**Kick-off: removable battery for our 48 V e-bike range**

Our bike customers want a lockable battery pack, with its mount, that sits on top of the down tube. Riders without a socket near the bike must be able to take the pack indoors to charge. Plan for 30,000 sets a year.

**Energy and power**
- At least 850 Wh.
- The controller serves motors of up to 1,800 W. It draws 50 A lasting on a long climb and about 15 A in ordinary riding. Its lead ends in a male XT60.
- The existing charger gives 54.6 V at 3 A through a 5.5 x 2.5 barrel plug. A full charge may take 10 hours.
- No voltage above 60 V DC.

**Space and mass**
- 450 mm along the tube, including any movement needed to remove the pack but not the output lead.
- 105 mm wide with the key out, and 140 mm high above the tube.
- 5.5 kg with the mount.

**Frame**
- The mount uses the M5 bottle-cage bosses, 64 mm apart. Their place along the tube varies by up to 15 mm either way between frames.

**Use**
- One person fits and removes the pack with a key and no other tool, pushing with no more than 70 N.
- The rider can switch the output off and read the charge in four steps on the pack itself.
- With the key out, the pack stays on through shocks of 5 g away from the tube, 3 g sideways and 2 g along it.

**Environment and safety**
- Rain, road spray and hosing: IP65 for the room that holds the cells.
- The pack goes for approval to EN 50604-1. A cell that vents must not burst the case.

We assemble and test packs ourselves. Around us we have a toolroom and the usual suppliers: sheet metal, machining, forging, plastics and rubber, castings, tube work, extrusions, pressings, printed prototypes, springs, circuit boards, plating and painting.

The designer's answer:

**850 Wh across the tube**

The charger sets the cell count in series: 54.6 V at 4.2 V a cell is 13 groups, safely under 60 V. With 5 Ah cells of size 21700, three in parallel give 46.8 V x 15 Ah = 702 Wh, which is too little. Four give 936 Wh. The alternative is 18650 cells of 3.5 Ah. They need six in parallel, so 78 cells and 156 welded ends against 52 cells and 104. I take the 52. They weigh 52 x 68.2 g = 3.55 kg, which leaves about 2 kg for everything else.

Standing the cells along the tube would put several layers end to end, with welds buried between them. Lying across the tube they need only two welding faces, both open from the side. A cell is 70.5 mm long. With holders, the block is 72.5 mm wide, and the case comes to 95 mm over its panels. The rows hold 10, 13, 13, 12 and 4 cells at 23 mm pitch. The lowest row stops short at the tail, which frees the space for the contacts. The top row fills only the rear, so the management board lies flat ahead of it.

Two moulded holders grip the cell ends. Nickel plates 0.3 mm thick join most groups. In four plates the current runs lengthwise, so these are copper, 0.46 x 17 = 7.8 mm2 clear of any holes. At 50 A that is 6.4 A/mm2. Nickel of that section would lose over five times as much.

**Off the bike in 26 mm**

A plain slide along the whole 232 mm rail would need 374 + 232 = 606 mm of tube, and I have 450. So I cut gaps in the rail's flanges. Six tabs under the pack drop through them anywhere from 15 to 26 mm ahead of home, then slide under the flanges. The length needed is 374 + 26 = 400 mm.

The rail is extruded 6063-T6. A plastic rail would creep under the frame screws. Three slots at 64 mm pitch, 40 mm long, let an M5 screw move 17.5 mm either way.

For loads I take 5 g on 4.8 kg, 235 N, rounded up to 250 N, and 150 N sideways. Suppose one pair of tabs takes all the lift, 125 N each, on only 10 mm of its width. A tab is 3.5 mm thick and thins to 3.0 at its aft end, so I count on 3.2. Loaded at its tip 4.55 mm out, it sees 125 x 4.55 / (10 x 3.2² / 6) = 33 MPa, about 60% of what PC-ABS bears. The tab's root is drawn sharp, and this sum leaves out the peak there. The 3 mm flange, loaded at its edge 7.2 mm out, sees 60 MPa on the same width, where 6063-T6 yields at about 170 MPa. The side load acts about 52 mm above the rail and lifts one row of three tabs with about 170 N, or 57 N each, so it doesn't govern.

Tabs that fit closely all the way would jam. Their tops and cheeks are therefore wedges of 2.5 degrees that close to 0.25 mm of play only at home.

**A lock that doesn't open the floor**

A lever on the key's plug would be the simplest latch. From the lock's axis it must reach 23.5 mm down, and swinging out it would sweep a slot at least 14 mm long in the floor. A round bolt needs only a round hole, inside a lock body sealed to the tray. A crank pin 2.5 mm off centre drives the bolt 5 mm in half a turn. At both ends the pin stands in line with the bolt, so pushing the bolt can't turn the plug. A cylinder that frees its key at both ends could leave a pack with its key out held by the clips alone, so I buy one that frees it only with the bolt thrown. Thrown, the bolt enters the cradle by 4.2 mm. At 2 g it bears 94 N on 9.85 x 3.4 mm above its chamfer, about 3 MPa.

**Contacts that carry 50 A**

The mount holds five blades 1.52 mm thick, and the pack holds five sprung clips. Two blades carry each pole and the middle one is idle, which leaves 16.5 mm between the nearest blades of the two poles. A blade is weakest at its 1.6 mm keying hole: (6.5 – 1.6) x 1.52 = 7.4 mm2 for 25 A. How warm blades and clips get at a lasting 50 A has to be measured before the board may allow it. At home the tips stand 6.4 mm past the clips' pinch. The blades are brass and the clips phosphor bronze, both silvered over nickel.

**Water out, gas out**

I part the case low, at 11 mm, into a tray and a shell. The seam climbs over the lock and the gauge, so lock, gauge, rocker, charge socket and contacts all sit in the tray and no wire runs to the shell. A silicone gasket 1.8 mm high lies in a groove 1.4 mm deep, a squeeze of 22%. Sealant or glue closes the gaps round the parts that pass through the tray's wall, except the stud of the charge socket's rubber cap, which is a tight fit in its hole. Nylon washers close the screw holes.

The bus plates have three holes over every plus cap. Gas from a cell passes them, lifts the side paper and blows a stuck-on membrane off four slots in the tray, 140 mm2 in all. The slots lie beside the cradle and face open air.

**What 30,000 a year asks of the shapes**

That volume pays for moulds and dies. Shell, tray, holders and lugs are PC-ABS V0. Cradle, cover, blade plate and contact block are glass-filled nylon V0. The lock body is die-cast zinc, the bolt is turned, and clips, blades and plates are stamped. Papers, foam and films are die-cut.

Two places cost extra pieces. The tray's core has to reach through the floor to form the tabs' tops, so two welded strips close those windows. The shell's low screw bosses would need lifters in the mould, so I cement in six separate lugs. A lug's back is about 230 mm2; even 250 N on one lug shears the joint at about 1 MPa, and the screw's offset of 3.3 mm from the wall adds about 1 MPa of peel.

I buy the cells, key cylinder, rocker, charge socket, vent, cord grip, XT60 and screws.

**Order of assembly**

Load the cells into one holder, screw on the other, and weld the plates. Stick on the papers, then fit the board on its heat spreader. Weld the strips into the tray and fit lock, socket, rocker, gauge and contacts. Set the block in, join the leads, lay the gasket and screw the shell down from below with eight screws. Stick on the vent and the label. The cradle, with its rail, blades and lead, is built beforehand; draw the bolt up with the key, dock the pack on the cradle and try the lock.

**Check against the brief**

- Energy: 936 Wh against 850 Wh, met.
- 50 A lasting: missed. The XT60 bears 60 A briefly but only about 30 A without end. I also estimate 150 W of cell loss. Over a 24-minute discharge that is 216 kJ, which would warm 3.55 kg of cells by about 60 K if no heat left them, so the board would cut off first, on its thermistor's signal. Ordinary riding at 15 A loses about a tenth of those 150 W. The XT60 could overheat, so the board has to cut off any lasting draw above 30 A, a setting that the model doesn't have yet; a long climb at 50 A then stops the motor, and 30 A x 46.8 V = 1.4 kW misses the 1,800 W too. To meet the 50 A, both leads need a connector rated for it, which the buyer has to agree to, and the pack needs cells of about half the resistance, whose warming over a full discharge at 50 A must then be tested. Only with both, and once blades and clips have been measured to stay cool enough, may the board's limit be raised to let 50 A last.
- Charging: 20 Ah / 3 A = 6.7 h, with 3 h left for the taper, met. The socket takes the charger's 5.5 x 2.5 plug, and the output lead ends in a female XT60 for the controller's male one.
- Voltage: 54.6 V at most, met.
- Space: 400 mm of 450 along the tube with removal, 97 mm of 105 wide over the gauge's button and the rocker with the key out, 125 mm of 140 high, met.
- Mass: 4.8 kg with the mount, 3.55 kg of it cells, against 5.5 kg, met.
- Bosses: 64 mm pitch, 17.5 mm either way for the 15 mm asked, met.
- Key only, no other tool: met. Push: estimated at 57 N, to be tested.
- Four-step gauge: met by four lamps.
- Switching the output off: to be tested. The rocker carries only a signal, and the output current doesn't pass through it.
- Shocks of 5 g and 3 g: not shown yet. The tabs' roots need a radius, and the peak stress there has to be worked out; then to be tested on the assembly.
- 2 g along the tube: to be tested. The bolt pulls on the cradle's nose 24.5 mm ahead of the first screws, and I expect the nose to give about 0.6 mm at 100 N.
- Staying on whenever the key is out: missed. The key also turns and comes out 26 mm ahead of home, where the bolt holds nothing.
- IP65, venting and EN 50604-1: to be tested.

Some trade-offs remain. The welded strips and cemented lugs are extra joints. The key also turns with the pack off the bike. It even turns with the pack just dropped on, 26 mm ahead of home, where the bolt's axis is 10 mm in front of the cradle's nose and the bolt holds nothing, so a pack that seems locked can fall off: this is a hazard, not a trade-off. Before release the lock body needs a catch that holds the bolt up and that only the cradle, with the pack at home, pushes aside. Its shape, its spring and the cradle's way to it through the sealed floor have still to be worked out. The model doesn't have this catch yet, and it still has the XT60, the cells of higher resistance and the tabs' sharp roots. Nothing pushes the pack out, so the rider pulls it off the clips. A worn cell means changing the whole welded block.

design.py (build123d, millimetres) builds the pieces and their assembly, and ends with product, the parts list, where each made piece names the folder of its shop programs. Its other words: bodies: what moves as one, the first standing still; joins: how the copies of a body hold; joints: a tree, each at 0 in the pose drawn; holds_by: the pair that keeps a setting, or hand, or load; lifts_off: kept on by its weight, or free to be pulled out; loose: taken away before the rest moves; stops: copies that meet at the end of a range; loops: pins that close a linkage; order: each copy with the way it comes from, and how far; show: about six seconds of the product at work; stands: false if it is held, hung or bolted down; mounted: what a wall, door or bench holds; along: threaded on before the wire is fixed; flexes: a piece that bends as the hinge; bends: pressed aside as the other moves; part_of: the larger machine; in_place: wound, tied or threaded where it sits; limbs: a latch, tab or flap that bends as part of its piece; yearly: how many are made in a year; spec: the ratings, loads, sizes and flows of such a product; tools: tool points with their payload; harnesses: wires and cables with their ends, holds and runs, cut to length. Part 1 of 2:

FILE: design.py
"""Slide-on downtube battery for an e-bike: 48 V, 20 Ah, 13S4P, with its cradle. The nose is at x = 0, the lock faces -y."""
from functools import cache
from itertools import combinations
from math import cos, dist, radians, sin, sqrt, tan

from build123d import *


UP, DOWN = (Align.CENTER, Align.CENTER, Align.MIN), (Align.CENTER, Align.CENTER, Align.MAX)
SIDES = NEAR, FAR = -1, 1
DRAFT, RIB_DRAFT, FIT = 1, 0.6, 0.3

# Case
LENGTH, HALF, HEIGHT, SEAM = 368, 47, 125, 11
WALL, TRAY_WALL, RIM, CHEEK_RIM = 2.5, 3, 3.6, 4.2
BOW_R, NOSE_R, TAPER_X, TAPER_R, TAIL_R = 177, 13, 92, 332, 7.5  # in plan
SLOPE_Z, BEND_R, CHIN_R, CROWN_R, SHOULDER_R = 42, 62, 30, 160, 8.5  # the nose rises at 45 degrees from SLOPE_Z
ROOF_FALL, TAIL_Z, TAIL_LEAN, TAIL_EDGE_R = 0.5, 68, 28, 5
FOOT_Z, FOOT_LEAN, FOOT_R = 7, 30, 7  # bevel under the tray
BAND_X, BAND_END, BAND_HALVES, BAND_DEPTH, BAND_FLARE = 14, 324, (26.5, 35), 3.5, 35
POCKET_X, POCKET_HALVES, POCKET_Z, HUMP_R = (19, 39), (23.5, 27.5), 37, 20
SPRUE_X, SPRUE_D, SPRUE_DEPTH, SCAR_D, SCAR_DEPTH = 193, 12, 2, 6.35, 2.4
LABEL_X, LABEL = 296, (49, 60, 0.15)
LOCK_X, LOCK_Z = 39, 27.5
SCOOP_Y, SCOOP_R, SCOOP_FLANKS, SCOOP_FLARE, SCOOP_YAW, SCOOP_LEAN = 39.5, 11.5, (51, 58), 25, 5, 5
CHEEK_SHIFT, CHEEK_R = (1, -0.3), 15.5  # the seam climbs round the scoop
PANEL_X, PANEL_Z, PANEL_Y, PANEL_TOP, PANEL_HALF = 318, 17, 47.5, 25, 25  # gauge on the near side, rocker on the far side
GASKET_IN, GASKET_W, GASKET_H, GLAND_W, GLAND_DEPTH = 1.65, 1.1, 1.8, 1.7, 1.4  # squeezed 22% in a groove filled to 83%
PILOT, CLEAR, WELL_D, WELL_FLOOR = 2.3, 3.2, 6.5, 3  # for tapping screws 2.9
WASHER_D, WASHER_T = 7, 0.5  # nylon washer M3
VENT_AT, VENT, VENT_SLOT = (338, 33, 0.6), (32, 15, 0.3), (4.5, 8)  # faces the open air beside the cradle
LUG_X, LUG_IN, TAIL_LUG_Y, LUG_W, LUG_H = (139, 262), 5.8, 34.5, 10, 24
NOSE_SCREW, NOSE_BOSS_Z = (10.5, 17), 33
WALL_RIBS, WALL_RIB_H, LUG_RIB = (105, 200, 240), 1.2, (0.7, 12)

# Cell block
CELL_D, CELL_H, BORE_D, PITCH = 21.2, 70.5, 21.35, 23  # cell 21700 in cell holder 21700
CELL_X, CELL_Z, ROW_SHIFT = 68, 25, (0, -0.5, 0, 0.5, 0)
LOBE_R, LIP, HOLDER_H, WINDOW_D, POST_R = 12.5, 1, 9, 16, 4.7
NICKEL_T, COPPER_T, BUS_W, DIMPLE_D, GAS_HOLE, FENCE, PAPER = 0.3, 0.46, 17, 7, 2.5, 0.5, 0.3
HOLDER_Y = CELL_H / 2 + LIP
PAPER_Y = HOLDER_Y + FENCE + PAPER
PAD, PAD_T, FLOOR_PAD_T, TOP_PAD_T, PAD_X, PAD_Z = (40, 24), 6.5, 5, 10, (166, 316), 82  # foam is drawn free, into what squeezes it
PAD_SEAT = CELL_D / 2 - 1.5  # cells sink into the pads that lie on them
BOARD_X, BOARD_SEAT, BOARD, BOARD_T, BOARD_HOLES = CELL_X + 4 * PITCH, 101, (120, 70), 1.6, (4 * PITCH, 62.5)
SPREADER, SPREADER_T, THERMAL_T, SPREADER_RELIEF, THERMAL_RELIEF = (102, 72), 1.52, 0.6, 15, 11
THERMISTOR = (18, 4, 0.6)
BOARD_Z = BOARD_SEAT + SPREADER_T + WASHER_T
FULL_VOLTS, AMPS, CHARGE_AMPS = 54.6, 50, 3
LEAD_PADS = {"GND": ("J5", -25, -22), "P-": ("J6", 14, -22), "B+": ("J7", 8, 24), "P+": ("J8", 48, 17)}
LEAD_HOLE, CHARGE_PADS = 4.4, (40, -14)
PLUGS = {"J1": (-1, 0, [f"B{n}" for n in (3, 1, 0, 2)]), "J2": (1, 0, [f"B{n}" for n in (4, 6, 8, 10, 12, 13, 11, 9, 7, 5)]),
         "J3": (1, -17.5, ["GAUGE", "GND", "ON", "FEED"]), "J4": (-1, -20, ["NTC", "GND"])}  # end of the board, y, nets

# Docking
TRAVEL, DROP, STEP_X, CHANNEL_X = 26, 15, 318, 20  # the pack drops on anywhere from DROP to TRAVEL ahead of home
WINDOW_X = STEP_X - WALL
RAIL_L, RAIL_HALF, RAIL_H, RAIL_T, TROUGH = 232, 27.2, 8.2, 3, 12
ROOT_HALF, ROOT_Z = 20, 4  # the flanges are thicker where they are tapped
RAIL_X = WINDOW_X - TRAVEL - RAIL_L / 2
FORK_X, FORK_L, FORK_W, FORK_R = RAIL_X - RAIL_L / 2, 18, 22, 7  # the rail's forked end carries the cradle's nose
SLOT_L, SLOT_W, SLOT_PITCH = 40, 5.5, 64  # bottle-cage bosses M5 at 64
RAIL_SCREWS, TAB_X, TAB_L, TAB_WEDGE, TAB_PLAY, GAP_R = (110, 32), (115, 190, 265), 16, 2.5, 0.25, 3
GAP_L = TAB_L + TRAVEL - DROP + 2
TAB_WINDOW, TAB_WINDOW_Y, STRIP_T = (TAB_L + 0.6, 5.2), 25.1, 1.2
CRADLE_X, CRADLE_HALF, HOUSING_Z, HOUSING_WALL = (23, 366), 22.5, 19, 2.8
RIB_PITCH, RAIL_SCREW_Z = RAIL_SCREWS[0] / 5, 1.8
HOOD_HALF, HOOD_Z = CRADLE_HALF + 0.4, HOUSING_Z + WALL + FIT
COVER_SCREWS, COVER_POST_Z = [(332, 0), (357, -16), (357, 16)], 6
BUSH_Z, BUSH_D, BUSH_FLATS, BUSH_BORE = 10, 15.9, 14.3, 10.6
CONTACT_PITCH, BLADE_T, BLADE_H, BLADE_L, BLADE_TIP_R, BLADE_X, BLADE_Z = 9, 1.52, 6.5, 25, 2.5, STEP_X + 10, 14.9
PLATE, PLATE_AHEAD, KEY_HOLE = (3, 41.6, 10.5), 7, 1.6  # the blades are moulded into this plate
CLIP_T, CLIP_H, CLIP_R, CLIP_LEG, CLIP_X = 0.76, 8.8, 1.6, [(0, 3.5), (17, 0.55), (19.5, 2.3)], WINDOW_X - 23
LINK_T, LINK_H, LINK_Y = 1.9, 9, (6.5, 42.5)
BLOCK_H, BLOCK_HALF, BLOCK_EAR, BLOCK_MOUTH = LINK_H + 2, 24, (12, 28), 3.9
XT60_AT = (412, 75, 4.1)

# Lock
LOCK_FACE, LOCK_D, CYLINDER_D, CYLINDER_L, PLUG_D, CAP_D = 37.3, 19.6, 16, 27, 12, 17
BOLT_D, BOLT_TOP, CRANK_R, CRANK_D, GROOVE = 10, 4.5, 2.5, 2.5, (2.65, 4.5)
BOLT_PLAY, BOLT_L, BOLT_CHAMFER = 0.15, 25.5, 0.8
BOLT_BORE = LOCK_Z - SEAM + CRANK_R + BOLT_TOP + 0.5
LOCK_EAR, COLLAR_R, COLLAR_L = 12, 11.7, 2
SET_SCREW_Y, SET_SCREW_L, SET_SEAT, SET_BOSS = -22, 6, 6.8, 13.5
KEY_IN, KEY_W, KEY_T, KEY_NECK, KEY_EYE = 20, 8, 2, 6, 30
RING_D, RING_WIRE, SPARE_ANGLE = 20, 1.6, 62

# Gauge, rocker and charge socket
OVERLAY, BUTTON_X, BUTTON, LAMP_X, LAMP_PITCH, LAMP = (45.5, 11.6, 0.25), -16, 5.5, -4.5, 7.3, (3, 4.6)
LAMPS = [LAMP_X + k * LAMP_PITCH for k in range(4)]
GAUGE, GAUGE_PADS, TACT_H, TACT_TRAVEL, BUTTON_PLAY, BUTTON_FLANGE, BUTTON_WEB = (44, 18), (12, 6.5), 4.3, 0.25, 0.35, 1, 0.3
GAUGE_Y = HALF - RIM - BUTTON_FLANGE - BUTTON_PLAY - TACT_H
ROCKER_X, ROCKER_Y, ROCKER_RIM, ROCKER_CUT = 332, HALF - RIM + 2, (15, 10.5, 1.5), (13.7, 8.5)
SOCKET_DROP, SOCKET_D, SOCKET_FLATS, SOCKET_PLAY, TETHER = 2.5, 12, 11, 0.5, 13.5  # opposite the lock


def slope(degrees):
    return tan(radians(degrees))


def plan(inset):
    """The case's outline at the seam."""
    with BuildSketch() as outline:
        with Locations((BOW_R, 0)):
            Circle(BOW_R - inset)
        for s in SIDES:
            with Locations((TAPER_X, s * (HALF - TAPER_R))):
                Circle(TAPER_R - inset, mode=Mode.INTERSECT)
        with Locations((TAPER_X, 0)):
            Rectangle(LENGTH - TAPER_X - inset, 2 * (HALF - inset), align=(Align.MIN, Align.CENTER))
        fillet(outline.vertices().group_by(Axis.X)[0], NOSE_R - inset)
        fillet(outline.vertices().group_by(Axis.X)[-1], TAIL_R - inset)
    return outline.sketch


def drafted(sketch, plane, height, draft=DRAFT):
    with BuildPart() as solid:
        with BuildSketch(plane):
            add(sketch)
        extrude(amount=height, taper=draft)
    return solid.part


def walls(inset):
    return drafted(plan(inset), Plane.XY.offset(SEAM), HEIGHT)


def ridge(sunk, fall):
    """Centre line of nose and roof."""
    start = SLOPE_Z - sunk * sqrt(2)
    knee = (HEIGHT + BAND_END * slope(fall) - start) / (1 + slope(fall))
    with BuildLine(Plane.XZ) as line:
        Polyline((-6, start - 20), (4, start + 4), (knee, start + knee), (BAND_END + 60, HEIGHT - 60 * slope(fall)))
        fillet(line.vertices().sort_by(Axis.X)[2], BEND_R - sunk)
        fillet(line.vertices().sort_by(Axis.X)[1], CHIN_R)
    return Wire(line.line.edges().sort_by(Axis.X))


def above(path, inset):
    """All that lies over the crowned surface along a ridge."""
    a, b = path.vertices().sort_by(Axis.X)[:2]
    with BuildPart() as air:
        with BuildSketch(Plane(Vector(a), (0, 1, 0), Vector(b) - Vector(a))):
            with Locations((0, -15)):
                Rectangle(2 * HALF + 6, 130, align=UP[1:])
            with Locations((0, -CROWN_R)):
                Circle(CROWN_R - inset, mode=Mode.SUBTRACT)
        sweep(path=path)
    return air.part


def band(inset):
    """The sunken band with its bevelled edges, and the finger pocket at its lower end."""
    bend = ridge(0, ROOF_FALL).edges().filter_by(GeomType.CIRCLE).sort_by(Axis.X)[-1]
    start = Vector(bend.vertices().sort_by(Axis.X)[0])
    run, (narrow, wide) = (start.X - BAND_X) * sqrt(2), BAND_HALVES
    with BuildPart() as floor:
        with BuildSketch(Plane.XZ):
            back = POCKET_X[1] + inset
            Polygon((0, 0), (LENGTH, 0), (LENGTH, 135), (back + 3, 135), (back, POCKET_Z - inset), (0, POCKET_Z - inset), align=None)
        extrude(amount=HALF, both=True)
        add(above(ridge(BAND_DEPTH, 0), inset), mode=Mode.SUBTRACT)
        fillet(floor.edges().sort_by_distance((back, 0, back + SLOPE_Z))[0], 8 - inset)
        with BuildSketch(Plane.XZ.offset(inset - HUMP_R)), Locations((LOCK_X, LOCK_Z)):  # hump over the lock
            Circle(HUMP_R - inset)
        extrude(amount=HALF + 10)
    with BuildPart() as hollow:
        with BuildSketch(Plane(start, (-1, 0, -1), (1, 0, -1)).offset(-3)) as mouth:
            with BuildLine():
                Polyline((run - 2, narrow), (2 - run, 2 * wide - narrow), (2 - run, narrow - 2 * wide), (run - 2, -narrow))
                ThreePointArc((run - 2, -narrow), (run, 0), (run - 2, narrow))
            make_face()
            fillet(mouth.vertices(), 5)
            offset(amount=6.5 * slope(BAND_FLARE) + inset / cos(radians(BAND_FLARE)))
        extrude(amount=11.5 + inset, taper=BAND_FLARE)
        split(bisect_by=Plane(start, z_dir=(-1, 0, -1)))
        revolve(hollow.faces().sort_by(Axis(start, (1, 0, 1)))[-1], Axis(bend.arc_center, (0, 1, 0)), 45 - ROOF_FALL)
        extrude(hollow.faces().sort_by(Axis.X)[-1], BAND_END - 95)
        with BuildSketch(Plane((0, 0, 90), (1, 0, 0), (0, 0, -1))) as pocket:
            (front, back), (narrow, wide) = POCKET_X, POCKET_HALVES
            with BuildLine():
                Polyline((front, -narrow), (back + 8, -wide), (back + 8, wide), (front, narrow))
                ThreePointArc((front, narrow), (front - 2.5, 0), (front, -narrow))
            make_face()
            fillet(pocket.vertices(), 3)
            offset(amount=0.5 + inset)
        extrude(amount=70, taper=DRAFT)
        add(floor.part, mode=Mode.SUBTRACT)
    return hollow.part


@cache
def hull(inset):
    """The case above the seam, solid; with an inset, the room in it."""
    with BuildPart() as body:
        add(walls(inset))
        add(above(ridge(0, ROOF_FALL), inset), mode=Mode.SUBTRACT)
        tail = Plane((LENGTH - 1, 0, TAIL_Z), z_dir=(1, 0, slope(TAIL_LEAN))).offset(-inset)
        split(bisect_by=tail, keep=Keep.BOTTOM)
        roof = body.faces().filter_by(lambda f: f.normal_at().Z > 0.2 and f.normal_at().X < 0.2).edges()
        sides = body.faces().filter_by(lambda f: 0 < f.normal_at().Z < 0.1).edges()
        fillet([e for e in roof if e in sides], SHOULDER_R - inset)
        fillet(body.faces().filter_by(tail).edges(), TAIL_EDGE_R - inset)
        add(band(inset), mode=Mode.SUBTRACT)
        with Locations((SPRUE_X, 0, HEIGHT - SPRUE_DEPTH - inset)):  # recess round the sprue's scar
            Cone(SPRUE_D / 2 - 0.5 + inset, SPRUE_D / 2 + 0.5 + inset, 2 * SPRUE_DEPTH, align=UP, mode=Mode.SUBTRACT)
    return body.part


def arch(radius):
    """Round-topped triangle about the lock's axis."""
    a, b = map(radians, SCOOP_FLANKS)
    x, z = radius * (cos(a) - cos(b)) / sin(a + b), radius * (sin(a) + sin(b)) / sin(a + b)
    with BuildSketch() as outline:
        Polygon((x, z), (x - 70 / tan(a), z - 70), (x + 70 / tan(b), z - 70), align=None)
        fillet(outline.vertices().sort_by(Axis.Y)[-1], radius)
    return outline.sketch


def panel(grow, foot=SEAM - 1):
    """Outline of the panel that carries the gauge or the rocker."""
    rise = PANEL_TOP - foot
    with BuildSketch() as outline:
        with Locations((PANEL_X, foot)):
            Trapezoid(2 * (PANEL_HALF + rise), rise, 45, align=UP[1:])
        fillet(outline.vertices().group_by(Axis.Y)[-1], 6)
        if grow:
            offset(amount=grow, kind=Kind.INTERSECTION)
    return outline.sketch


def swellings():
    """Both panels stand a little proud, with a soft bevel round them."""
    with BuildSketch() as foot:
        add(panel(5.5))
        fillet(foot.vertices().group_by(Axis.Y)[0], 6.5)
    near = drafted(foot.sketch, Plane.XZ.offset(PANEL_Y - 1), 1, 79)
    near = near.split(Plane((0, 0.25 - HALF, FOOT_Z), z_dir=(0, 1, slope(FOOT_LEAN))))
    return [near, near.mirror(Plane.XZ)]


@cache
def below_seam(grow=0):
    """All that lies under the seam, which climbs over the scoops, the panels and the cradle's contact housing."""
    with BuildPart() as region:
        with BuildSketch(Plane.XZ) as side:
            with Locations((LENGTH / 2, SEAM + grow)):
                Rectangle(LENGTH + 100, 60, align=DOWN[1:])
            with Locations(Vector(LOCK_X, LOCK_Z) + Vector(CHEEK_SHIFT)):
                add(arch(CHEEK_R + grow))
            add(panel(grow, 0))
        extrude(amount=HALF + 50, both=True)
        with Locations((LOCK_X, 0, SEAM + grow)):  # the finger pocket hangs between the two cheeks
            Box(TAPER_X, 2 * (POCKET_HALVES[1] + WALL), HEIGHT, align=UP, mode=Mode.SUBTRACT)
        with BuildSketch(Plane.YZ.offset(STEP_X)):
            Trapezoid(2 * (HOOD_HALF + 7.5 + grow), HOOD_Z + WALL + 1 + grow, 80, align=UP[1:])
        extrude(amount=100)
    return region.part


def seam_strip(width, height):
    """A loop along the seam that stands on the floor of the gasket's groove."""
    ring = Pos(0, 0, -2 * GLAND_DEPTH) * (walls(GASKET_IN - width / 2) - walls(GASKET_IN + width / 2))
    return (ring & below_seam(height - GLAND_DEPTH)) - below_seam(-GLAND_DEPTH)


SCOOP = Plane((LOCK_X, -SCOOP_Y, LOCK_Z), (1, -slope(SCOOP_YAW), 0), (-slope(SCOOP_YAW), -1, -slope(SCOOP_LEAN)))


def scoops(inset):
    """The recess round the lock, and its twin round the charge socket."""
    reach = 12
    radius = SCOOP_R + reach * slope(SCOOP_FLARE) + inset / cos(radians(SCOOP_FLARE))
    with BuildPart() as scoop:
        add(drafted(arch(radius), Plane.XY.offset(-reach), reach + inset, SCOOP_FLARE).mirror(Plane.XY))
        fillet(scoop.edges().group_by(Axis.Z)[0].sort_by(Axis.Y)[1:], 1.8 + inset)
    near = SCOOP.location * scoop.part
    return [near, near.mirror(Plane.XZ)]


def keel(inset, top):
    """The tray's outer form, or with an inset the room in it, from its underside up to top."""
    knee = FOOT_Z + inset * slope(FOOT_LEAN / 2)
    with BuildPart() as body:
        add(drafted(plan(inset - (top - SEAM) * slope(DRAFT)), Plane.XY.offset(-top), top - knee))
        extrude(body.faces().sort_by(Axis.Z)[-1], knee - inset, taper=FOOT_LEAN)
        fillet(body.edges().filter_by_position(Axis.Z, -knee - 0.1, 0.1 - knee), FOOT_R - inset)
    return body.part.mirror(Plane.XY)


def cone(d, height, draft=DRAFT, mode=Mode.ADD):
    """A drafted pin or hole, d across at its foot."""
    Cone(d / 2, d / 2 - height * slope(draft), height, align=UP, mode=mode)


def downward(z):
    return Plane((0, 0, z), (1, 0, 0), (0, 0, -1))


def pair(x, y):
    return [(x, s * y) for s in SIDES]


def facing_walls(xs):
    return [Location((x, s * (HALF - LUG_IN), SEAM), 90 * s) for x in xs for s in SIDES]


LUGS = facing_walls(LUG_X) + [Pos(*p, SEAM) for p in pair(LENGTH - LUG_IN, TAIL_LUG_Y)]
CASE_SCREWS = [p.position for p in LUGS] + [Vector(*p, NOSE_BOSS_Z) for p in pair(*NOSE_SCREW)]
SOCKET = Plane((LOCK_X, SCOOP_Y, LOCK_Z), (-1, -slope(SCOOP_YAW), 0), (-slope(SCOOP_YAW), 1, -slope(SCOOP_LEAN))).location * Pos(0, -SOCKET_DROP)


def wall_rib(height, foot, lead_in=0):
    """A low V rib of one section from foot to roof: the wall's lean is its draft."""
    with BuildPart() as rib:
        with BuildSketch(), Locations(Location((LUG_IN - WALL - height, 0), 90)):
            Trapezoid(0.3 + 4 * slope(32), 2, 58, align=DOWN[1:])
        extrude(amount=HEIGHT, dir=(-slope(DRAFT), 0, 1))
        split(bisect_by=Plane((LUG_IN - WALL, 0, foot), z_dir=(slope(lead_in), 0, 1)))
    return rib.part


def make_shell():
    with BuildPart() as inside:
        with Locations(CASE_SCREWS[-2:]):
            cone(6, 30, -RIB_DRAFT)
            cone(PILOT + 0.1, 13.5, 0.5, Mode.SUBTRACT)
        with Locations(LUGS):
            add(wall_rib(*LUG_RIB))
        with Locations(facing_walls(WALL_RIBS)):
            add(wall_rib(WALL_RIB_H, 4, 80))
        with Locations(facing_walls(x + k * PAD[0] / 3 for x in PAD_X for k in (-1, 0, 1))):  # these run up onto the side pads
            add(wall_rib(WALL_RIB_H, 36, 80))
        with BuildSketch(Plane.XY.offset(cell(3, 0)[1] + LOBE_R + FIT)), Locations(pair(cell(3, 0)[0], HOLDER_Y - 7)):
            Rectangle(12, 1.4)  # holds the front of the cell block down
        extrude(amount=25, taper=-RIB_DRAFT)
        add(hull(WALL / 2), mode=Mode.INTERSECT)
    with BuildPart() as shell:
        add([hull(0), *swellings()])
        add([hull(WALL), below_seam()], mode=Mode.SUBTRACT)
        add(inside.part)
        with Locations((SPRUE_X, 0, HEIGHT)):
            Hole(SCAR_D / 2, SCAR_DEPTH)
    return shell.part


def make_screw_lug():
    """Cemented to the shell's wall on a rib, whose end sets its height. The mould has no lifters for short bosses"""
    wall = LUG_IN - WALL
    with BuildPart() as lug:
        with BuildSketch(Plane.XZ):
            lean = LUG_H * slope(DRAFT)
            Polygon((wall - 2, 0), (wall, 0), (wall - lean, LUG_H), (wall - 2 + lean / 2, LUG_H), align=None)
        extrude(amount=LUG_W, both=True)
        with BuildSketch():
            Rectangle(3 * LUG_W, LUG_W)
        extrude(amount=LUG_H, taper=DRAFT, mode=Mode.INTERSECT)
        add(wall_rib(*LUG_RIB), mode=Mode.SUBTRACT)
        cone(6, 12)
        cone(PILOT + 0.1, 12, 0.5, Mode.SUBTRACT)
    return lug.part


def underside(inset):
    """The channel for the rail and the deeper hood over the cradle's contact housing."""
    with BuildPart() as recess:
        with BuildSketch() as channel:
            with Locations(((CHANNEL_X + WINDOW_X) / 2, 0)):
                Rectangle(WINDOW_X - CHANNEL_X + FIT + 2 * inset, 2 * (RAIL_HALF + 0.4 + inset))
            fillet(channel.vertices().group_by(Axis.X)[0], 10 + inset)
        extrude(amount=RAIL_H + FIT + inset, taper=DRAFT)
        with BuildSketch(), Locations((STEP_X + 40, 0)):
            Rectangle(80 + 2 * inset, 2 * (HOOD_HALF + inset))
        extrude(amount=HOOD_Z + inset, taper=DRAFT)
        with Locations((STEP_X, 0)):  # way for the cradle, and window for its blades
            Box(2 * WALL, 2 * HOOD_HALF - 0.4, RAIL_H + FIT, align=UP)
            Box(2 * WALL, 4 * CONTACT_PITCH + 5, HOUSING_Z + 1, align=UP)
    return recess.part


def tab_windows():
    """The core reaches through the floor to form the top of each tab"""
    with BuildSketch() as windows, Locations([p for x in TAB_X for p in pair(x, TAB_WINDOW_Y)]):
        Rectangle(*TAB_WINDOW)
    return drafted(windows.sketch, downward(SEAM), SEAM - ROOT_Z)


def tab_pair():
    """Two tabs under the rail's flanges. Their tops and cheeks are wedges, which lead in to a running fit as the pack comes home."""
    top = RAIL_H - RAIL_T - TAB_PLAY
    with BuildPart() as tabs:
        with BuildSketch(Plane.XY.offset(top - 3.5)) as outline:
            with Locations(pair(0, HOOD_HALF + 3)):
                Rectangle(TAB_L, 6)
            chamfer(outline.vertices().filter_by_position(Axis.Y, -HOOD_HALF - 1, HOOD_HALF + 1), 1.5)
        extrude(amount=RAIL_H - top + 3.5)
        with BuildSketch(Plane.YZ.offset(-TAB_L / 4)) as slot, Locations((0, top)):
            Rectangle(2 * (RAIL_HALF + TAB_PLAY), RAIL_H, align=UP[1:])
        extrude(slot.sketch, TAB_L, taper=-TAB_WEDGE, mode=Mode.SUBTRACT)
        extrude(slot.sketch, -TAB_L, mode=Mode.SUBTRACT)
    return tabs.part


def within_rim(inset):
    return drafted(plan(inset - (50 - SEAM) * slope(RIB_DRAFT)), downward(50), 50, RIB_DRAFT)


def wall_openings():
    """Holes and recesses in the tray's sides."""
    with BuildPart() as holes:
        with Locations((SOCKET * Pos(0, 0, -WALL / 2)).position):  # two flats keep the socket from turning
            Cylinder((SOCKET_D + SOCKET_PLAY) / 2, 10, rotation=(90, 0, 0))
            Box(SOCKET_FLATS + SOCKET_PLAY, 10, 2 * SOCKET_D, mode=Mode.INTERSECT)
        for at, d in ((SCOOP.origin, LOCK_D + 0.4), ((SOCKET * Pos(0, -TETHER, -WALL / 2)).position, 3)):
            with Locations(at):
                Cylinder(d / 2, 10, rotation=(90, 0, 0))
        with Locations(Plane.XZ.offset(PANEL_Y) * Pos(PANEL_X, PANEL_Z)):
            add(sheet(OVERLAY[0] + 0.4, OVERLAY[1] + 0.4, -FIT, 2.2))
            with Locations((BUTTON_X, 0)):
                Box(BUTTON, BUTTON, RIM + 1, align=DOWN)
            with Locations([(x, 0) for x in LAMPS]):
                Box(*LAMP, RIM + 1, align=DOWN)
        with Locations(Location((ROCKER_X, PANEL_Y, PANEL_Z), (-90, 0, 0))):
            add(sheet(ROCKER_RIM[0] + 0.6, ROCKER_RIM[1] + 0.6, ROCKER_Y - PANEL_Y, 1.3))
            Box(*ROCKER_CUT, RIM + 1, align=DOWN)
    return holes.part


def make_tray():
    with BuildPart() as inside:
        with BuildSketch(Plane.XY.offset(1)), Locations([p for k in (2, 6, 9) for p in pair(cell(0, k)[0], HOLDER_Y + 3.9)]):
            Rectangle(1.6, 7.8)  # ribs that hold the foot of the block sideways
        extrude(amount=CELL_Z - LOBE_R + 1.5, taper=RIB_DRAFT)
        with BuildPart() as saddles:  # the cell holders' lobes lie in these
            with BuildSketch(Plane.XY.offset(1)), Locations([p for k in (1.5, 4.5, 7.5) for p in pair(cell(0, k)[0], HOLDER_Y - 2.5)]):
                Rectangle(2.2 * PITCH, 2)
            extrude(amount=CELL_Z - 8, taper=RIB_DRAFT)
            with BuildSketch(Plane.XZ), Locations([cell(0, k) for k in range(10)]):
                Circle(LOBE_R)
            extrude(amount=HALF, both=True, mode=Mode.SUBTRACT)
        for at in CASE_SCREWS:
            with Locations(Location(at, (180, 0, 0))):
                cone(WASHER_D + 3, at.Z, -DRAFT)
        with BuildSketch(Plane((LOCK_X, COLLAR_L - LOCK_FACE, LOCK_Z), (1, 0, 0), (0, -1, -slope(RIB_DRAFT)))):  # collar round the lock's barrel
            Circle(COLLAR_R)
            Trapezoid(2 * COLLAR_R + 0.8, LOCK_Z, 90 - DRAFT, align=DOWN[1:])
        extrude(amount=5)
        bosses = [(LOCK_X + s * LOCK_EAR, 0, LOCK_Z - 3) for s in SIDES] + [(CLIP_X + x, y, SEAM + LINK_H) for x, y in pair(*BLOCK_EAR)]
        for at in bosses:
            with Locations(Location(at, (180, 0, 0))):
                cone(6, at[2], -RIB_DRAFT)
                cone(PILOT + 0.1, at[2] - SEAM, 0.5, Mode.SUBTRACT)
        with BuildSketch(Plane.XY.offset(1)), Locations((PANEL_X, -GAUGE_Y - 1.5)), GridLocations(GAUGE[0] + 0.5, 0, 2, 1):
            Rectangle(3.8, 10)  # guides for the gauge board
        extrude(amount=PANEL_TOP - 4, taper=RIB_DRAFT)
        with BuildSketch(Plane.XY.offset(PANEL_Z - GAUGE[1] / 2)), Locations((PANEL_X, BOARD_T / 2 - GAUGE_Y)):
            Rectangle(GAUGE[0] + 0.2, BOARD_T + 0.1)
        extrude(amount=GAUGE[1], taper=-0.5, mode=Mode.SUBTRACT)
        add(keel(WALL / 2, 50), mode=Mode.INTERSECT)
    with BuildPart() as cheeks:  # thicker, so that their high rims have room for the groove
        with Locations((LOCK_X, 0)):
            Box(44, 2 * HALF, 48, align=UP)
        add(within_rim(CHEEK_RIM), mode=Mode.SUBTRACT)
    with BuildPart() as room:
        add(keel(TRAY_WALL, 50))
        add(within_rim(RIM), mode=Mode.INTERSECT)
        add([cheeks.part, *scoops(WALL), underside(WALL)], mode=Mode.SUBTRACT)
    with BuildPart() as tray:
        add([walls(0), keel(0, SEAM), *swellings()])
        add(below_seam(), mode=Mode.INTERSECT)
        with BuildSketch(Plane.XY.offset(SEAM)):  # a lip along each side locates the shell
            with Locations((LENGTH / 2, 0)):
                Rectangle(LENGTH - 2 * TAPER_X + 2, 2 * (HALF - WALL - 0.15))
            with Locations([p for x in LUG_X for p in pair(x, HALF)]):
                Rectangle(LUG_W + 1, 2 * LUG_IN, mode=Mode.SUBTRACT)
        extrude(amount=2)
        add(room.part, mode=Mode.SUBTRACT)
        add(inside.part)
        add([*scoops(0), underside(0)], mode=Mode.SUBTRACT)
        with Locations(SOCKET * Pos(0, 0, -0.5)):  # rim round the charge socket
            cone(19, 2.3, 15)
        with Locations(SOCKET):
            cone(14.4, 2, -12, Mode.SUBTRACT)
        add([tab_windows(), wall_openings(), seam_strip(GLAND_W, GASKET_H)], mode=Mode.SUBTRACT)
        with Locations([(x, 0) for x in TAB_X]):
            add(tab_pair())
        with Locations([(*p, RAIL_H) for p in pair(TAB_X[1], CRADLE_HALF - 2)]):
            Box(TAB_X[-1] - TAB_X[0] + 2 * TAB_L, 3, 1, align=UP)  # skids that ride on the rail
        for at in CASE_SCREWS:
            with Locations(Location(at, (180, 0, 0)) * Pos(0, 0, WELL_FLOOR)):
                cone(WASHER_D + 0.2, at.Z, -RIB_DRAFT, Mode.SUBTRACT)
                Cylinder(CLEAR / 2, 2 * WELL_FLOOR, mode=Mode.SUBTRACT)
        with Locations(VENT_AT):  # seat and slots of the vent
            add(sheet(VENT[0] + 1, VENT[1] + 1, -1, 3.5), mode=Mode.SUBTRACT)
            with GridLocations(VENT_SLOT[0] + 2, 0, 4, 1):
                add(sheet(*VENT_SLOT, TRAY_WALL, 1), mode=Mode.SUBTRACT)
        with Locations((LOCK_X, 0, SEAM)):
            Hole(BOLT_D / 2 + 0.2, WALL)
        with BuildSketch(), Locations((NOSE_SCREW[0] + 1.5, 0)), GridLocations(0, 5, 1, 5):  # row of pockets under the nose
            RectangleRounded(7, 3.6, 1)
        extrude(amount=1.2, mode=Mode.SUBTRACT)
    return tray.part


def make_gasket():
    return seam_strip(GASKET_W, GASKET_H)


def sheet(length, width, thickness, corner=2, holes=()):
    """A flat piece with round corners; holes are (x, y, diameter)."""
    with BuildPart() as flat:
        with BuildSketch():
            RectangleRounded(length, width, corner)
            for x, y, d in holes:
                with Locations((x, y)):
                    Circle(d / 2, mode=Mode.SUBTRACT)
        extrude(amount=thickness)
    return flat.part


def make_label():
    with BuildPart() as label:
        with BuildSketch(Plane.YZ), Locations((0, -CROWN_R)):
            Circle(CROWN_R + LABEL[2])
            Circle(CROWN_R, mode=Mode.SUBTRACT)
        extrude(amount=LABEL[0], both=True)
        with BuildSketch():
            RectangleRounded(*LABEL[:2], 1.5)
        extrude(amount=5, both=True, mode=Mode.INTERSECT)
    return label.part


def make_window_strip():
    """Welded over the three windows of one side, it closes the tray's floor"""
    length, width = TAB_WINDOW
    with BuildPart() as strip:
        with BuildSketch(downward(0)), Locations([(x - TAB_X[1], 0) for x in TAB_X]):
            Rectangle(length + 2.8, width + 2.8)  # energy directors, drawn as moulded: they melt into the floor
        extrude(amount=0.3, taper=45)
        with BuildSketch(downward(0)), Locations([(x - TAB_X[1], 0) for x in TAB_X]):
            Rectangle(length + 1.2, width + 1.2)
        extrude(amount=0.3, taper=-45, mode=Mode.SUBTRACT)
        add(sheet(TAB_X[-1] - TAB_X[0] + length + 5, width + 4, STRIP_T, 1))
        with Locations([(x - TAB_X[1], 0) for x in TAB_X]):
            add(sheet(length - 2 * FIT, width - 0.2, -0.8, 0.5))
    return strip.part


def make_vent():
    """A membrane stuck on from outside: the case breathes through it, and a cell's gas blows it off."""
    return sheet(*VENT[:2], -VENT[2], 3)


def make_washer():
    with BuildPart() as washer:
        Cylinder(WASHER_D / 2, WASHER_T, align=UP)
        Hole(CLEAR / 2)
    return washer.part


def make_pad(thickness):
    return sheet(*PAD, thickness)


def cell(row, k):
    return CELL_X + (k + ROW_SHIFT[row]) * PITCH, CELL_Z + row * PITCH * sin(radians(60))


# Thirteen groups of four, from minus at the nose to plus on top of the tail. Bus plate n joins groups n - 1 and n.
GROUPS = [[cell(row, k) for row in range(4)] for k in range(10)]
GROUPS += [[cell(1, 10), cell(1, 11), cell(1, 12), cell(2, 10)], [cell(2, 11), cell(2, 12), cell(3, 10), cell(3, 11)], [cell(4, k) for k in range(8, 12)]]
CELLS = [c for group in GROUPS for c in group]
SENSE_SPOTS = [Vector(cell(2, 0)).add(cell(3, 0)) / 2, *(Vector(cell(2, k + 0.5)) for k in range(8)), Vector(cell(1, 8)).add(cell(2, 8)) / 2,
               Vector(cell(2, 9.5)), Vector(cell(1, 10)).add(cell(2, 10)) / 2, *2 * [Vector(cell(4, 10.5))]]
LEAD_TABS = {0: (cell(3, 0), (90, 103)), 13: (cell(4, 8), (232, 108))}  # root and tip: the leads are soldered clear of cells and holders
BUS_T = [COPPER_T if n in (0, 10, 12, 13) else NICKEL_T for n in range(len(GROUPS) + 1)]


def neighbours(cells, count=2):
    return [some for some in combinations(cells, count) if all(dist(a, b) < PITCH + 1 for a, b in combinations(some, 2))]


def valleys(out):
    """Four places round the block, each so far out from between two cells."""
    pairs = [(Vector(cell(*a)), Vector(cell(*b))) for a, b in (((1, 0), (2, 0)), ((3, 6), (3, 7)), ((2, 12), (1, 12)), ((1, 10), (0, 9)))]
    return [(a + b) / 2 + (b - a).normalized().rotate(Axis.Z, 90) * out for a, b in pairs]


POSTS = valleys(10.5)
CORNERS = [cell(*c) for c in ((0, 0), (0, 9), (1, 10), (1, 12), (2, 12), (4, 11), (4, 8), (3, 7), (3, 0), (1, 0))]


def board_pilots(reach=0):
    with BuildPart() as pilots:
        with Locations([Location((BOARD_X + s * BOARD_HOLES[0] / 2, BOARD_SEAT - 10, HOLDER_Y - BOARD_HOLES[1] / 2), (-90, 0, 0)) for s in SIDES]):
            Cylinder(PILOT / 2, 10 + reach, align=UP)
    return pilots.part


def holder(side, floor, hole):
    """A cell holder lying on its outer face; its posts meet the other's in the middle of the block."""
    with BuildPart() as part:
        with BuildSketch():
            Polygon(*CORNERS, align=None)
            with Locations(valleys(4)):
                Circle(4.5)
        extrude(amount=HOLDER_H)
        with Locations(CELLS):
            cone(2 * LOBE_R, HOLDER_H, RIB_DRAFT)
        with BuildSketch():  # fences that locate the bus plates and keep them apart
            Polygon(*CORNERS, align=None)
            offset(amount=3)
            for n in range(side == FAR, len(BUS_T), 2):
                add(bus_outline(n, BUS_W + 2 * FIT), mode=Mode.SUBTRACT)
        extrude(amount=FENCE, dir=(0, 0, -1))
        with BuildSketch(), Locations((BOARD_X, BOARD_SEAT)), GridLocations(BOARD_HOLES[0], 0, 2, 1):
            Rectangle(6, 13, align=DOWN[1:])  # seats for the board
        extrude(amount=HOLDER_H, taper=RIB_DRAFT)
        add(board_pilots(), mode=Mode.SUBTRACT)
        with Locations(POSTS):
            cone(2 * POST_R, HOLDER_Y, RIB_DRAFT)
            cone(WELL_D + 0.2, HOLDER_Y - floor, RIB_DRAFT, Mode.SUBTRACT)
            Cylinder(hole / 2, HOLDER_Y, align=UP, mode=Mode.SUBTRACT)
        with Locations([(*c, LIP) for c in CELLS]):
            cone(BORE_D, HOLDER_H - LIP, -RIB_DRAFT, Mode.SUBTRACT)
            Cylinder(WINDOW_D / 2, 2 * LIP, mode=Mode.SUBTRACT)
        with Locations([(*c, HOLDER_H) for c in CELLS]):  # lead-in for the cells
            Cone(BORE_D / 2, BORE_D / 2 + 0.55, 1.5, align=DOWN, mode=Mode.SUBTRACT)
        with Locations([sum(map(Vector, three), Vector()) / 3 for three in neighbours(CELLS, 3)]):
            cone(2.6, HOLDER_H, -RIB_DRAFT, Mode.SUBTRACT)
    return part.part


def make_far_holder():
    return holder(FAR, 11, PILOT)


def make_near_holder():
    return holder(NEAR, WALL, CLEAR).mirror(Plane.XY)


def bus_cells(n):
    return [c for group in GROUPS[max(n - 1, 0):n + 1] for c in group]


def bus_outline(n, width=BUS_W):
    with BuildSketch() as outline:
        for a, b in neighbours(bus_cells(n)) + ([LEAD_TABS[n]] if n in LEAD_TABS else []):
            SlotCenterPoint((Vector(a) + b) / 2, b, width)
    return outline.sketch


def bus_blank(n):
    """Three holes over each plus cap let the cell's gas out."""
    with BuildSketch() as blank:
        add(bus_outline(n))
        if n:
            with Locations(GROUPS[n - 1]), PolarLocations(6.5, 3, 90):
                Circle(GAS_HOLE / 2, mode=Mode.SUBTRACT)
    return blank.sketch


def make_bus_plate(n):
    """A dimple reaches through the holder's window to each cell, where it is spot-welded. The face on the holder is at z = 0."""
    inward = Rot(0 if n % 2 else 180, 0, 0)
    with BuildPart() as plate:
        extrude(bus_blank(n), BUS_T[n], dir=-Plane(inward).z_dir)
        for z, mode in ((0, Mode.ADD), (-BUS_T[n], Mode.SUBTRACT)):
            with Locations([Pos(c) * inward * Pos(0, 0, z) for c in bus_cells(n)]):
                cone(DIMPLE_D + 2 * LIP, LIP, 45, mode)
    return plate.part


def make_side_paper(side):
    """Covers the bus plates, but for a window at each solder joint."""
    with BuildPart() as paper:
        with BuildSketch():
            Polygon(*CORNERS, align=None)
            offset(amount=BUS_W / 2 + 1)
            with Locations(SENSE_SPOTS[side == FAR::2]):
                Circle(4.5, mode=Mode.SUBTRACT)
        extrude(amount=PAPER / 2, both=True)
    return paper.part


def make_cell():
    with BuildPart() as can:
        Cylinder(CELL_D / 2, CELL_H - PAPER, align=UP)
        Cylinder(4.7, CELL_H, align=UP)  # plus cap
    return can.part


def make_paper_ring():
    with BuildPart() as ring:
        Cylinder(CELL_D / 2 - 0.35, PAPER, align=DOWN)
        Hole(5.5)
    return ring.part


def board_holes():
    return [(a * BOARD_HOLES[0] / 2, b * BOARD_HOLES[1] / 2, CLEAR) for a in SIDES for b in SIDES]


def make_management_board():
    return sheet(*BOARD, BOARD_T, holes=board_holes() + [(x, y, LEAD_HOLE) for _, x, y in LEAD_PADS.values()])


def under_board(thickness, relief):
    """Open round each soldered lead, where the insulating pad overhangs the metal."""
    reliefs = [(x, y, relief) for _, x, y in LEAD_PADS.values()] + [(CHARGE_PADS[0], CHARGE_PADS[1] - 2.3, relief)]
    return sheet(*SPREADER, thickness, holes=board_holes() + reliefs)


def make_heat_spreader():
    return under_board(SPREADER_T, SPREADER_RELIEF)


def make_thermal_pad():
    notch = [size - holes + WASHER_D + FIT for size, holes in zip(SPREADER, BOARD_HOLES)]
    with BuildPart() as pad:
        add(under_board(THERMAL_T, THERMAL_RELIEF))
        with GridLocations(*SPREADER, 2, 2):  # the screws clamp through spacers in these notches
            add(sheet(*notch, THERMAL_T, WASHER_D / 2), mode=Mode.SUBTRACT)
    return pad.part


def make_thermistor():
    return sheet(*THERMISTOR, 1)  # a film, slid between the cells into the middle of the block


def bent_strip(points, thickness, height, radius):
    """Strip standing on edge, its middle following the points."""
    with BuildPart() as strip:
        with BuildLine() as middle:
            FilletPolyline(*points, radius=radius + thickness / 2)
        with BuildSketch(Plane(points[0], (0, 0, 1), Vector(points[1]) - points[0])):
            Rectangle(height, thickness)
        sweep(path=middle.line)
    return strip.part


CLIP_LINE = [(x, -y) for x, y in CLIP_LEG[::-1]] + CLIP_LEG
BLADE_LINE = [(-BLADE_L, -CONTACT_PITCH / 2), *pair(-BLADE_T / 2, CONTACT_PITCH / 2), (-BLADE_L, CONTACT_PITCH / 2)]


def make_contact_clip():
    return bent_strip(CLIP_LINE, CLIP_T, CLIP_H, CLIP_R)  # drawn free: a blade spreads each leg by 0.5, with 9 N


def make_link():
    return sheet(LINK_Y[1] - LINK_Y[0], LINK_H, LINK_T, 1)


def blade_outline(length):
    """From its rounded tip at x = 0; the plate's plastic runs through the hole."""
    with BuildSketch() as outline:
        Rectangle(length, BLADE_H, align=(Align.MIN, Align.CENTER))
        fillet(outline.vertices().group_by(Axis.X)[0], BLADE_TIP_R)
        with Locations((BLADE_L - PLATE_AHEAD, 0)):
            Circle(KEY_HOLE / 2, mode=Mode.SUBTRACT)
    return outline.sketch


def make_twin_blade():
    with BuildPart() as blade:
        add(bent_strip(BLADE_LINE, BLADE_T, BLADE_H, BLADE_T))
        with BuildSketch(Plane.XZ), Locations((-BLADE_L, 0)):
            add(blade_outline(BLADE_L))
        extrude(amount=CONTACT_PITCH, both=True, mode=Mode.INTERSECT)
    return blade.part


def make_centre_blade():
    with BuildPart() as blade:
        extrude(blade_outline(BLADE_L - 2), BLADE_T / 2, both=True)
        fillet(blade.edges().filter_by(Axis.Z).group_by(Axis.X)[-1], 0.8)
    return blade.part


TWIN_PLACES = [Pos(*p, 0) for p in pair(0, 1.5 * CONTACT_PITCH)]
CENTRE_PLACE = Location((-BLADE_L, 0, 0), (90, 0, 0))


def blades():
    return [*(p * make_twin_blade() for p in TWIN_PLACES), CENTRE_PLACE * make_centre_blade()]


def make_blade_plate():
    """Moulded round the five blades; its origin is level with their middle, at the back of the twins."""
    top = HOUSING_Z - BLADE_Z
    with BuildPart() as plate:
        for plane, height in ((Plane.XY, top), (downward(0), PLATE[2] - top)):
            with BuildSketch(plane), Locations((-PLATE_AHEAD, 0)):
                Rectangle(*PLATE[:2])
            extrude(amount=height, taper=RIB_DRAFT)
        add(blades(), mode=Mode.SUBTRACT)
    return plate.part


def make_contact_block():
    """Five pockets, closed below by the tray's floor and seated against its step; its origin is the foot of the middle clip."""
    front, back, roof = -LINK_T - 2.2, WINDOW_X - CLIP_X + SEAM * slope(DRAFT), LINK_H
    with BuildPart() as block:
        with BuildSketch(downward(BLOCK_H)), Locations(((front + back) / 2, 0)):
            RectangleRounded(back - front + 0.4, 2 * BLOCK_HALF, 1)
        extrude(amount=BLOCK_H, taper=DRAFT)
        with BuildSketch(Plane.XY.offset(roof)):
            with Locations((BLOCK_EAR[0], 0)):
                SlotCenterToCenter(2 * BLOCK_EAR[1], 8, rotation=90)
            with Locations(pair(*BLOCK_EAR)):
                Circle(CLEAR / 2, mode=Mode.SUBTRACT)
        extrude(amount=2)
        with BuildSketch():
            with GridLocations(0, CONTACT_PITCH, 1, 5), Locations((-0.1, 0)):
                Rectangle(CLIP_LEG[-1][0] + 1.3, CONTACT_PITCH - 1.4, align=(Align.MIN, Align.CENTER))
                Rectangle(back + 2, BLOCK_MOUTH, align=(Align.MIN, Align.CENTER))
            with Locations(pair(-LINK_T / 2, sum(LINK_Y) / 2)):
                Rectangle(LINK_T + 0.3, LINK_Y[1] - LINK_Y[0] + 0.6)
        extrude(amount=roof, taper=RIB_DRAFT, mode=Mode.SUBTRACT)
        with BuildSketch(), Locations((back, 0)), GridLocations(0, CONTACT_PITCH, 1, 5):
            RegularPolygon(BLOCK_MOUTH / 2 + 1, 4)  # lead-in for the blades
        extrude(amount=roof, taper=RIB_DRAFT, mode=Mode.SUBTRACT)
    return block.part


BARREL_MOUTH, COLUMN_MOUTH = Location((0, -LOCK_FACE, 0), (-90, 0, 0)), Pos(0, 0, SEAM - LOCK_Z)


def lock_cores():
    with BuildPart() as barrel, Locations(BARREL_MOUTH):
        cone(CYLINDER_D - 0.5, CYLINDER_L, 1.2)
        cone(10.5, LOCK_FACE - 1, 1.2)
    with BuildPart() as column, Locations(COLUMN_MOUTH):
        cone(BOLT_D - 0.4, BOLT_BORE, 1.2)
    return [barrel.part, column.part]


def lock_casting():
    """The lock body as cast: a barrel for the key cylinder and a column for the bolt; its origin is where their axes cross."""
    back = CYLINDER_L - LOCK_FACE
    with BuildPart() as body:
        with BuildSketch():
            Polygon((0, -LOCK_FACE), (LOCK_D / 2, -LOCK_FACE), (LOCK_D / 2, back + 1.5), (6.5, back + 4.5), (6.5, 0), (0, 0), align=None)
        revolve(axis=Axis.Y)
        cone(BOLT_D + 4.5, 12.5)
        with Locations((0, SET_SCREW_Y)):
            cone(7.5, SET_BOSS, 2)
        with BuildSketch(downward(0)):
            Circle(BOLT_D / 2 + 2.25)
        extrude(amount=LOCK_Z - SEAM, taper=DRAFT)
        with BuildSketch(downward(0)):  # an ear on each side of the bolt takes its thrust
            RectangleRounded(2 * LOCK_EAR + 7, 8, 2)
        extrude(amount=3, taper=3)
        with GridLocations(2 * LOCK_EAR, 0, 2, 1):
            Hole(CLEAR / 2)
        add(lock_cores(), mode=Mode.SUBTRACT)
    return body.part


def make_lock_body():
    with BuildPart() as body:
        add(lock_casting())
        for mouth, d, depth in ((BARREL_MOUTH, CYLINDER_D, CYLINDER_L), (COLUMN_MOUTH, BOLT_D, BOLT_BORE)):
            with Locations(mouth * Pos(0, 0, depth)):
                Cylinder(d / 2, depth, align=DOWN, mode=Mode.SUBTRACT)
                Cone(d / 2, 0, 0.3 * d, align=UP, mode=Mode.SUBTRACT)
        with Locations((0, SET_SCREW_Y, SET_BOSS)):
            Hole(3 / 2, SET_BOSS)  # M3
    return body.part


def make_bolt():
    """The plug's crank pin runs in its groove, which is at z = 0."""
    with BuildPart() as bolt:
        with Locations((0, 0, BOLT_TOP)):
            Cylinder((BOLT_D - BOLT_PLAY) / 2, BOLT_L, align=DOWN)
        chamfer(bolt.edges().sort_by(Axis.Z)[0], BOLT_CHAMFER)
        Cylinder(BOLT_D, GROOVE[0], mode=Mode.SUBTRACT)
        Cylinder(GROOVE[1] / 2, GROOVE[0])
    return bolt.part


def make_key_cylinder():
    with BuildPart() as sleeve:
        Cylinder(CYLINDER_D / 2 - 0.04, CYLINDER_L, align=DOWN)
        Hole(PLUG_D / 2 + 0.04)
        with Locations(Location((0, SET_SEAT, -LOCK_FACE - SET_SCREW_Y), (-90, 0, 0))):  # the set screw stands in this seat
            Cylinder(1.7, 2, align=UP, mode=Mode.SUBTRACT)
    return sleeve.part


def make_lock_plug():
    with BuildPart() as plug:
        Cylinder(CAP_D / 2, 1, align=UP)
        fillet(plug.edges().sort_by(Axis.Z)[-1], 0.6)
        Cylinder(PLUG_D / 2, CYLINDER_L, align=DOWN)
        with Locations((0, 0, -CYLINDER_L - 0.05)):
            Cylinder(PLUG_D / 2 + 0.6, 0.6, align=DOWN)  # retaining ring
        Cylinder(4, LOCK_FACE - BOLT_D / 2 - FIT, align=DOWN)
        with Locations((0, CRANK_R)):
            Cylinder(CRANK_D / 2, LOCK_FACE - GROOVE[1] / 2 - FIT, align=DOWN)
        Box(KEY_T + 0.2, KEY_W + 0.2, 2 * KEY_IN, mode=Mode.SUBTRACT)
    return plug.part

def make_key_blade():
    with BuildPart() as blade:
        with BuildSketch(Plane.YZ):
            with Locations((0, -KEY_IN)):
                Rectangle(KEY_W, KEY_IN + KEY_NECK + 2, align=UP[1:])
            with Locations([(s * (KEY_W / 2 + 0.5), -z) for s in SIDES for z in range(4, KEY_IN + 1, 4)]):
                RegularPolygon(1.6, 4, mode=Mode.SUBTRACT)
        extrude(amount=KEY_T / 2, both=True)
    return blade.part


def make_key_head():
    with BuildPart() as head:
        with BuildSketch(Plane.YZ):
            with BuildLine():
                Polyline((0, KEY_NECK + 2), (5, KEY_NECK + 2), (5, KEY_NECK), (8.5, KEY_NECK))
                Spline((8.5, KEY_NECK), (11.5, KEY_NECK + 9), (8, KEY_EYE - 1), (0, KEY_EYE + 4.5), tangents=((0.6, 1), (-1, 0)))
                mirror(about=Plane.YZ)
            make_face()
        extrude(amount=2.2, both=True)
        fillet(head.edges().filter_by(GeomType.LINE, reverse=True), 1.3)
        with BuildSketch(Plane.YZ), Locations((0, KEY_NECK + 11.5)):  # raised thumb pad
            Circle(8.3)
            Rectangle(9, 9.5, align=DOWN[1:])
        extrude(amount=2.6, both=True)
        with BuildSketch(Plane.YZ), Locations((0, KEY_EYE)):
            SlotOverall(8, 3.6)
        extrude(amount=3, both=True, mode=Mode.SUBTRACT)
    return head.part


def make_key_ring():
    with BuildPart() as ring:
        Torus((RING_D - RING_WIRE) / 2, RING_WIRE / 2)
    return ring.part


def make_overlay():
    """Clear film that seals the lamps' windows; the key stands through it."""
    with BuildPart() as overlay:
        add(sheet(*OVERLAY))
        with Locations((BUTTON_X, 0)):
            add(sheet(BUTTON, BUTTON, 1, 0.8), mode=Mode.SUBTRACT)
    return overlay.part


def make_light_guide():
    with BuildPart() as guide:
        with Locations((sum(LAMPS) / 4, 0)):
            add(sheet(4 * LAMP_PITCH - 1, LAMP[1] + 3, -1.5, 1))
        with BuildSketch(), Locations([(x, 0) for x in LAMPS]):
            Rectangle(LAMP[0] - 0.15, LAMP[1] - 0.15)
        extrude(amount=PANEL_Y - FIT - HALF + RIM, taper=RIB_DRAFT)
    return guide.part


def make_button():
    """A rubber key that hangs on a thin web; the rim round the web is glued to the wall."""
    with BuildPart() as button:
        add(sheet(BUTTON + 3, BUTTON + 5, -BUTTON_FLANGE, 1))
        add(sheet(BUTTON + 1.2, BUTTON + 1.2, BUTTON_WEB - BUTTON_FLANGE, 1.6), mode=Mode.SUBTRACT)
        with BuildSketch(Plane.XY.offset(-BUTTON_FLANGE)):
            RectangleRounded(BUTTON - 0.4, BUTTON - 0.4, 0.8)
        extrude(amount=PANEL_Y - HALF + RIM + BUTTON_FLANGE + 0.6, taper=DRAFT)
        fillet(button.edges().group_by(Axis.Z)[-1], 0.4)
    return button.part


def make_gauge_board():
    return sheet(*GAUGE, BOARD_T, 1)


def make_tact_switch():
    with BuildPart() as body:
        Box(6, 6, 3.1, align=UP)
        Box(5.7, 5.7, 3.5, align=UP)
        with Locations((0, 0, 3.5)):
            Hole(1.85, 1.3)
            with GridLocations(4.56, 4.56, 2, 2):  # pegs of the cover
                Cylinder(0.42, 0.2, align=UP)
        with BuildSketch(*(Plane.XZ.offset(s * 2.25) for s in SIDES)):  # legs
            Polygon((2.7, 1), (3.4, 1), (3.4, 0), (4.5, 0), (4.5, 0.3), (3.7, 0.3), (3.7, 1.3), (2.7, 1.3), align=None)
            mirror(about=Plane.YZ)
        extrude(amount=0.35, both=True)
    return body.part


def make_tact_plunger():
    with BuildPart() as plunger:
        with Locations((0, 0, TACT_H)):
            Cylinder(1.75, 1.6, align=DOWN)
        chamfer(plunger.edges().sort_by(Axis.Z)[-1], 0.15)
    return plunger.part


def make_rocker_switch():
    length, width = ROCKER_CUT[0] - 0.3, ROCKER_CUT[1] - 0.3
    with BuildPart() as housing:
        add(sheet(*ROCKER_RIM, 1))
        Box(length, width, 10.5, align=DOWN)
        with BuildSketch(Plane.XZ):  # snap wedges
            Polygon((-length / 2, -7), (length / 2, -7), (length / 2 + 0.6, -2), (-length / 2 - 0.6, -2), align=None)
        extrude(amount=1.9, both=True)
        Box(length - 2, width - 1.4, 8, mode=Mode.SUBTRACT)
        with Locations((0, 0, 0.75)):
            Cylinder(0.65, width - 0.5, rotation=(90, 0, 0), mode=Mode.SUBTRACT)
        with Locations((0, 0, -10.5), (5, 0, -10.5)):
            Box(0.8, 2.8, 6, align=DOWN)
    return housing.part


def make_rocker():
    with BuildPart() as rocker:
        with BuildSketch(Plane.XZ):
            Circle(5.5)
            Polygon((0, 1), (-5.5, 2.1), (-5.5, -2), (5.5, -2), (5.5, 2.1), align=None, mode=Mode.INTERSECT)
        extrude(amount=ROCKER_CUT[1] / 2 - 1, both=True)
        Cylinder(0.6, ROCKER_CUT[1] - 0.9, rotation=(90, 0, 0))
    return rocker.part


def make_charge_socket():
    with BuildPart() as body:  # for a barrel plug 5.5 x 2.5
        Cylinder(SOCKET_D / 2, 14, align=DOWN)
        Box(SOCKET_FLATS, 2 * SOCKET_D, 14, align=DOWN, mode=Mode.INTERSECT)
        Cylinder(6.9, 2, align=UP)
        chamfer(body.edges().sort_by(Axis.Z)[-1], 0.5)
        with Locations((0, 0, 2)):
            Hole(3.15, 10)
        add(make_socket_pin(), mode=Mode.SUBTRACT)
        with Locations((0, 0, -14)), GridLocations(4, 0, 3, 1):
            Box(0.4, 2.2, 4.5, align=DOWN)  # solder tags: sleeve, pin, and an unused switch
    return body.part


def make_socket_pin():
    with BuildPart() as pin:
        with Locations((0, 0, -12)):
            Cylinder(1.25, 13, align=UP)
            Cylinder(2.2, 2, align=UP)  # head, moulded into the socket
        fillet(pin.edges().sort_by(Axis.Z)[-1], 0.8)
    return pin.part


def make_socket_nut():
    with BuildPart() as nut:
        with BuildSketch():
            RegularPolygon(7, 6, major_radius=False)
            Circle(SOCKET_D / 2, mode=Mode.SUBTRACT)
        extrude(amount=-4.3)
    return nut.part


def make_socket_cap():
    with BuildPart() as cap:
        with BuildSketch(Plane.XY.offset(2)):
            Circle(8)
            SlotCenterPoint((0, -3), (0, -TETHER), 5)  # tether, and a tab to lift it by
        extrude(amount=1.5)
        with Locations((0, 0, 2)):
            Cylinder(3.1, 4, align=DOWN)
            Cylinder(1.9, 4, align=DOWN, mode=Mode.SUBTRACT)
        Torus(2.85, 0.6)  # bead that seals in the socket's mouth
        with BuildSketch(Plane.XZ.offset(TETHER)):  # barbed stud, tight in the tray's hole
            Polygon((0, 2), (0, -WALL - 2), (1.2, -WALL - 2), (2.3, -WALL), (1.75, -WALL), (1.75, 0), (2.4, 0), (2.4, 2), align=None)
        revolve(axis=Axis((0, -TETHER, 0), (0, 0, 1)))
    return cap.part
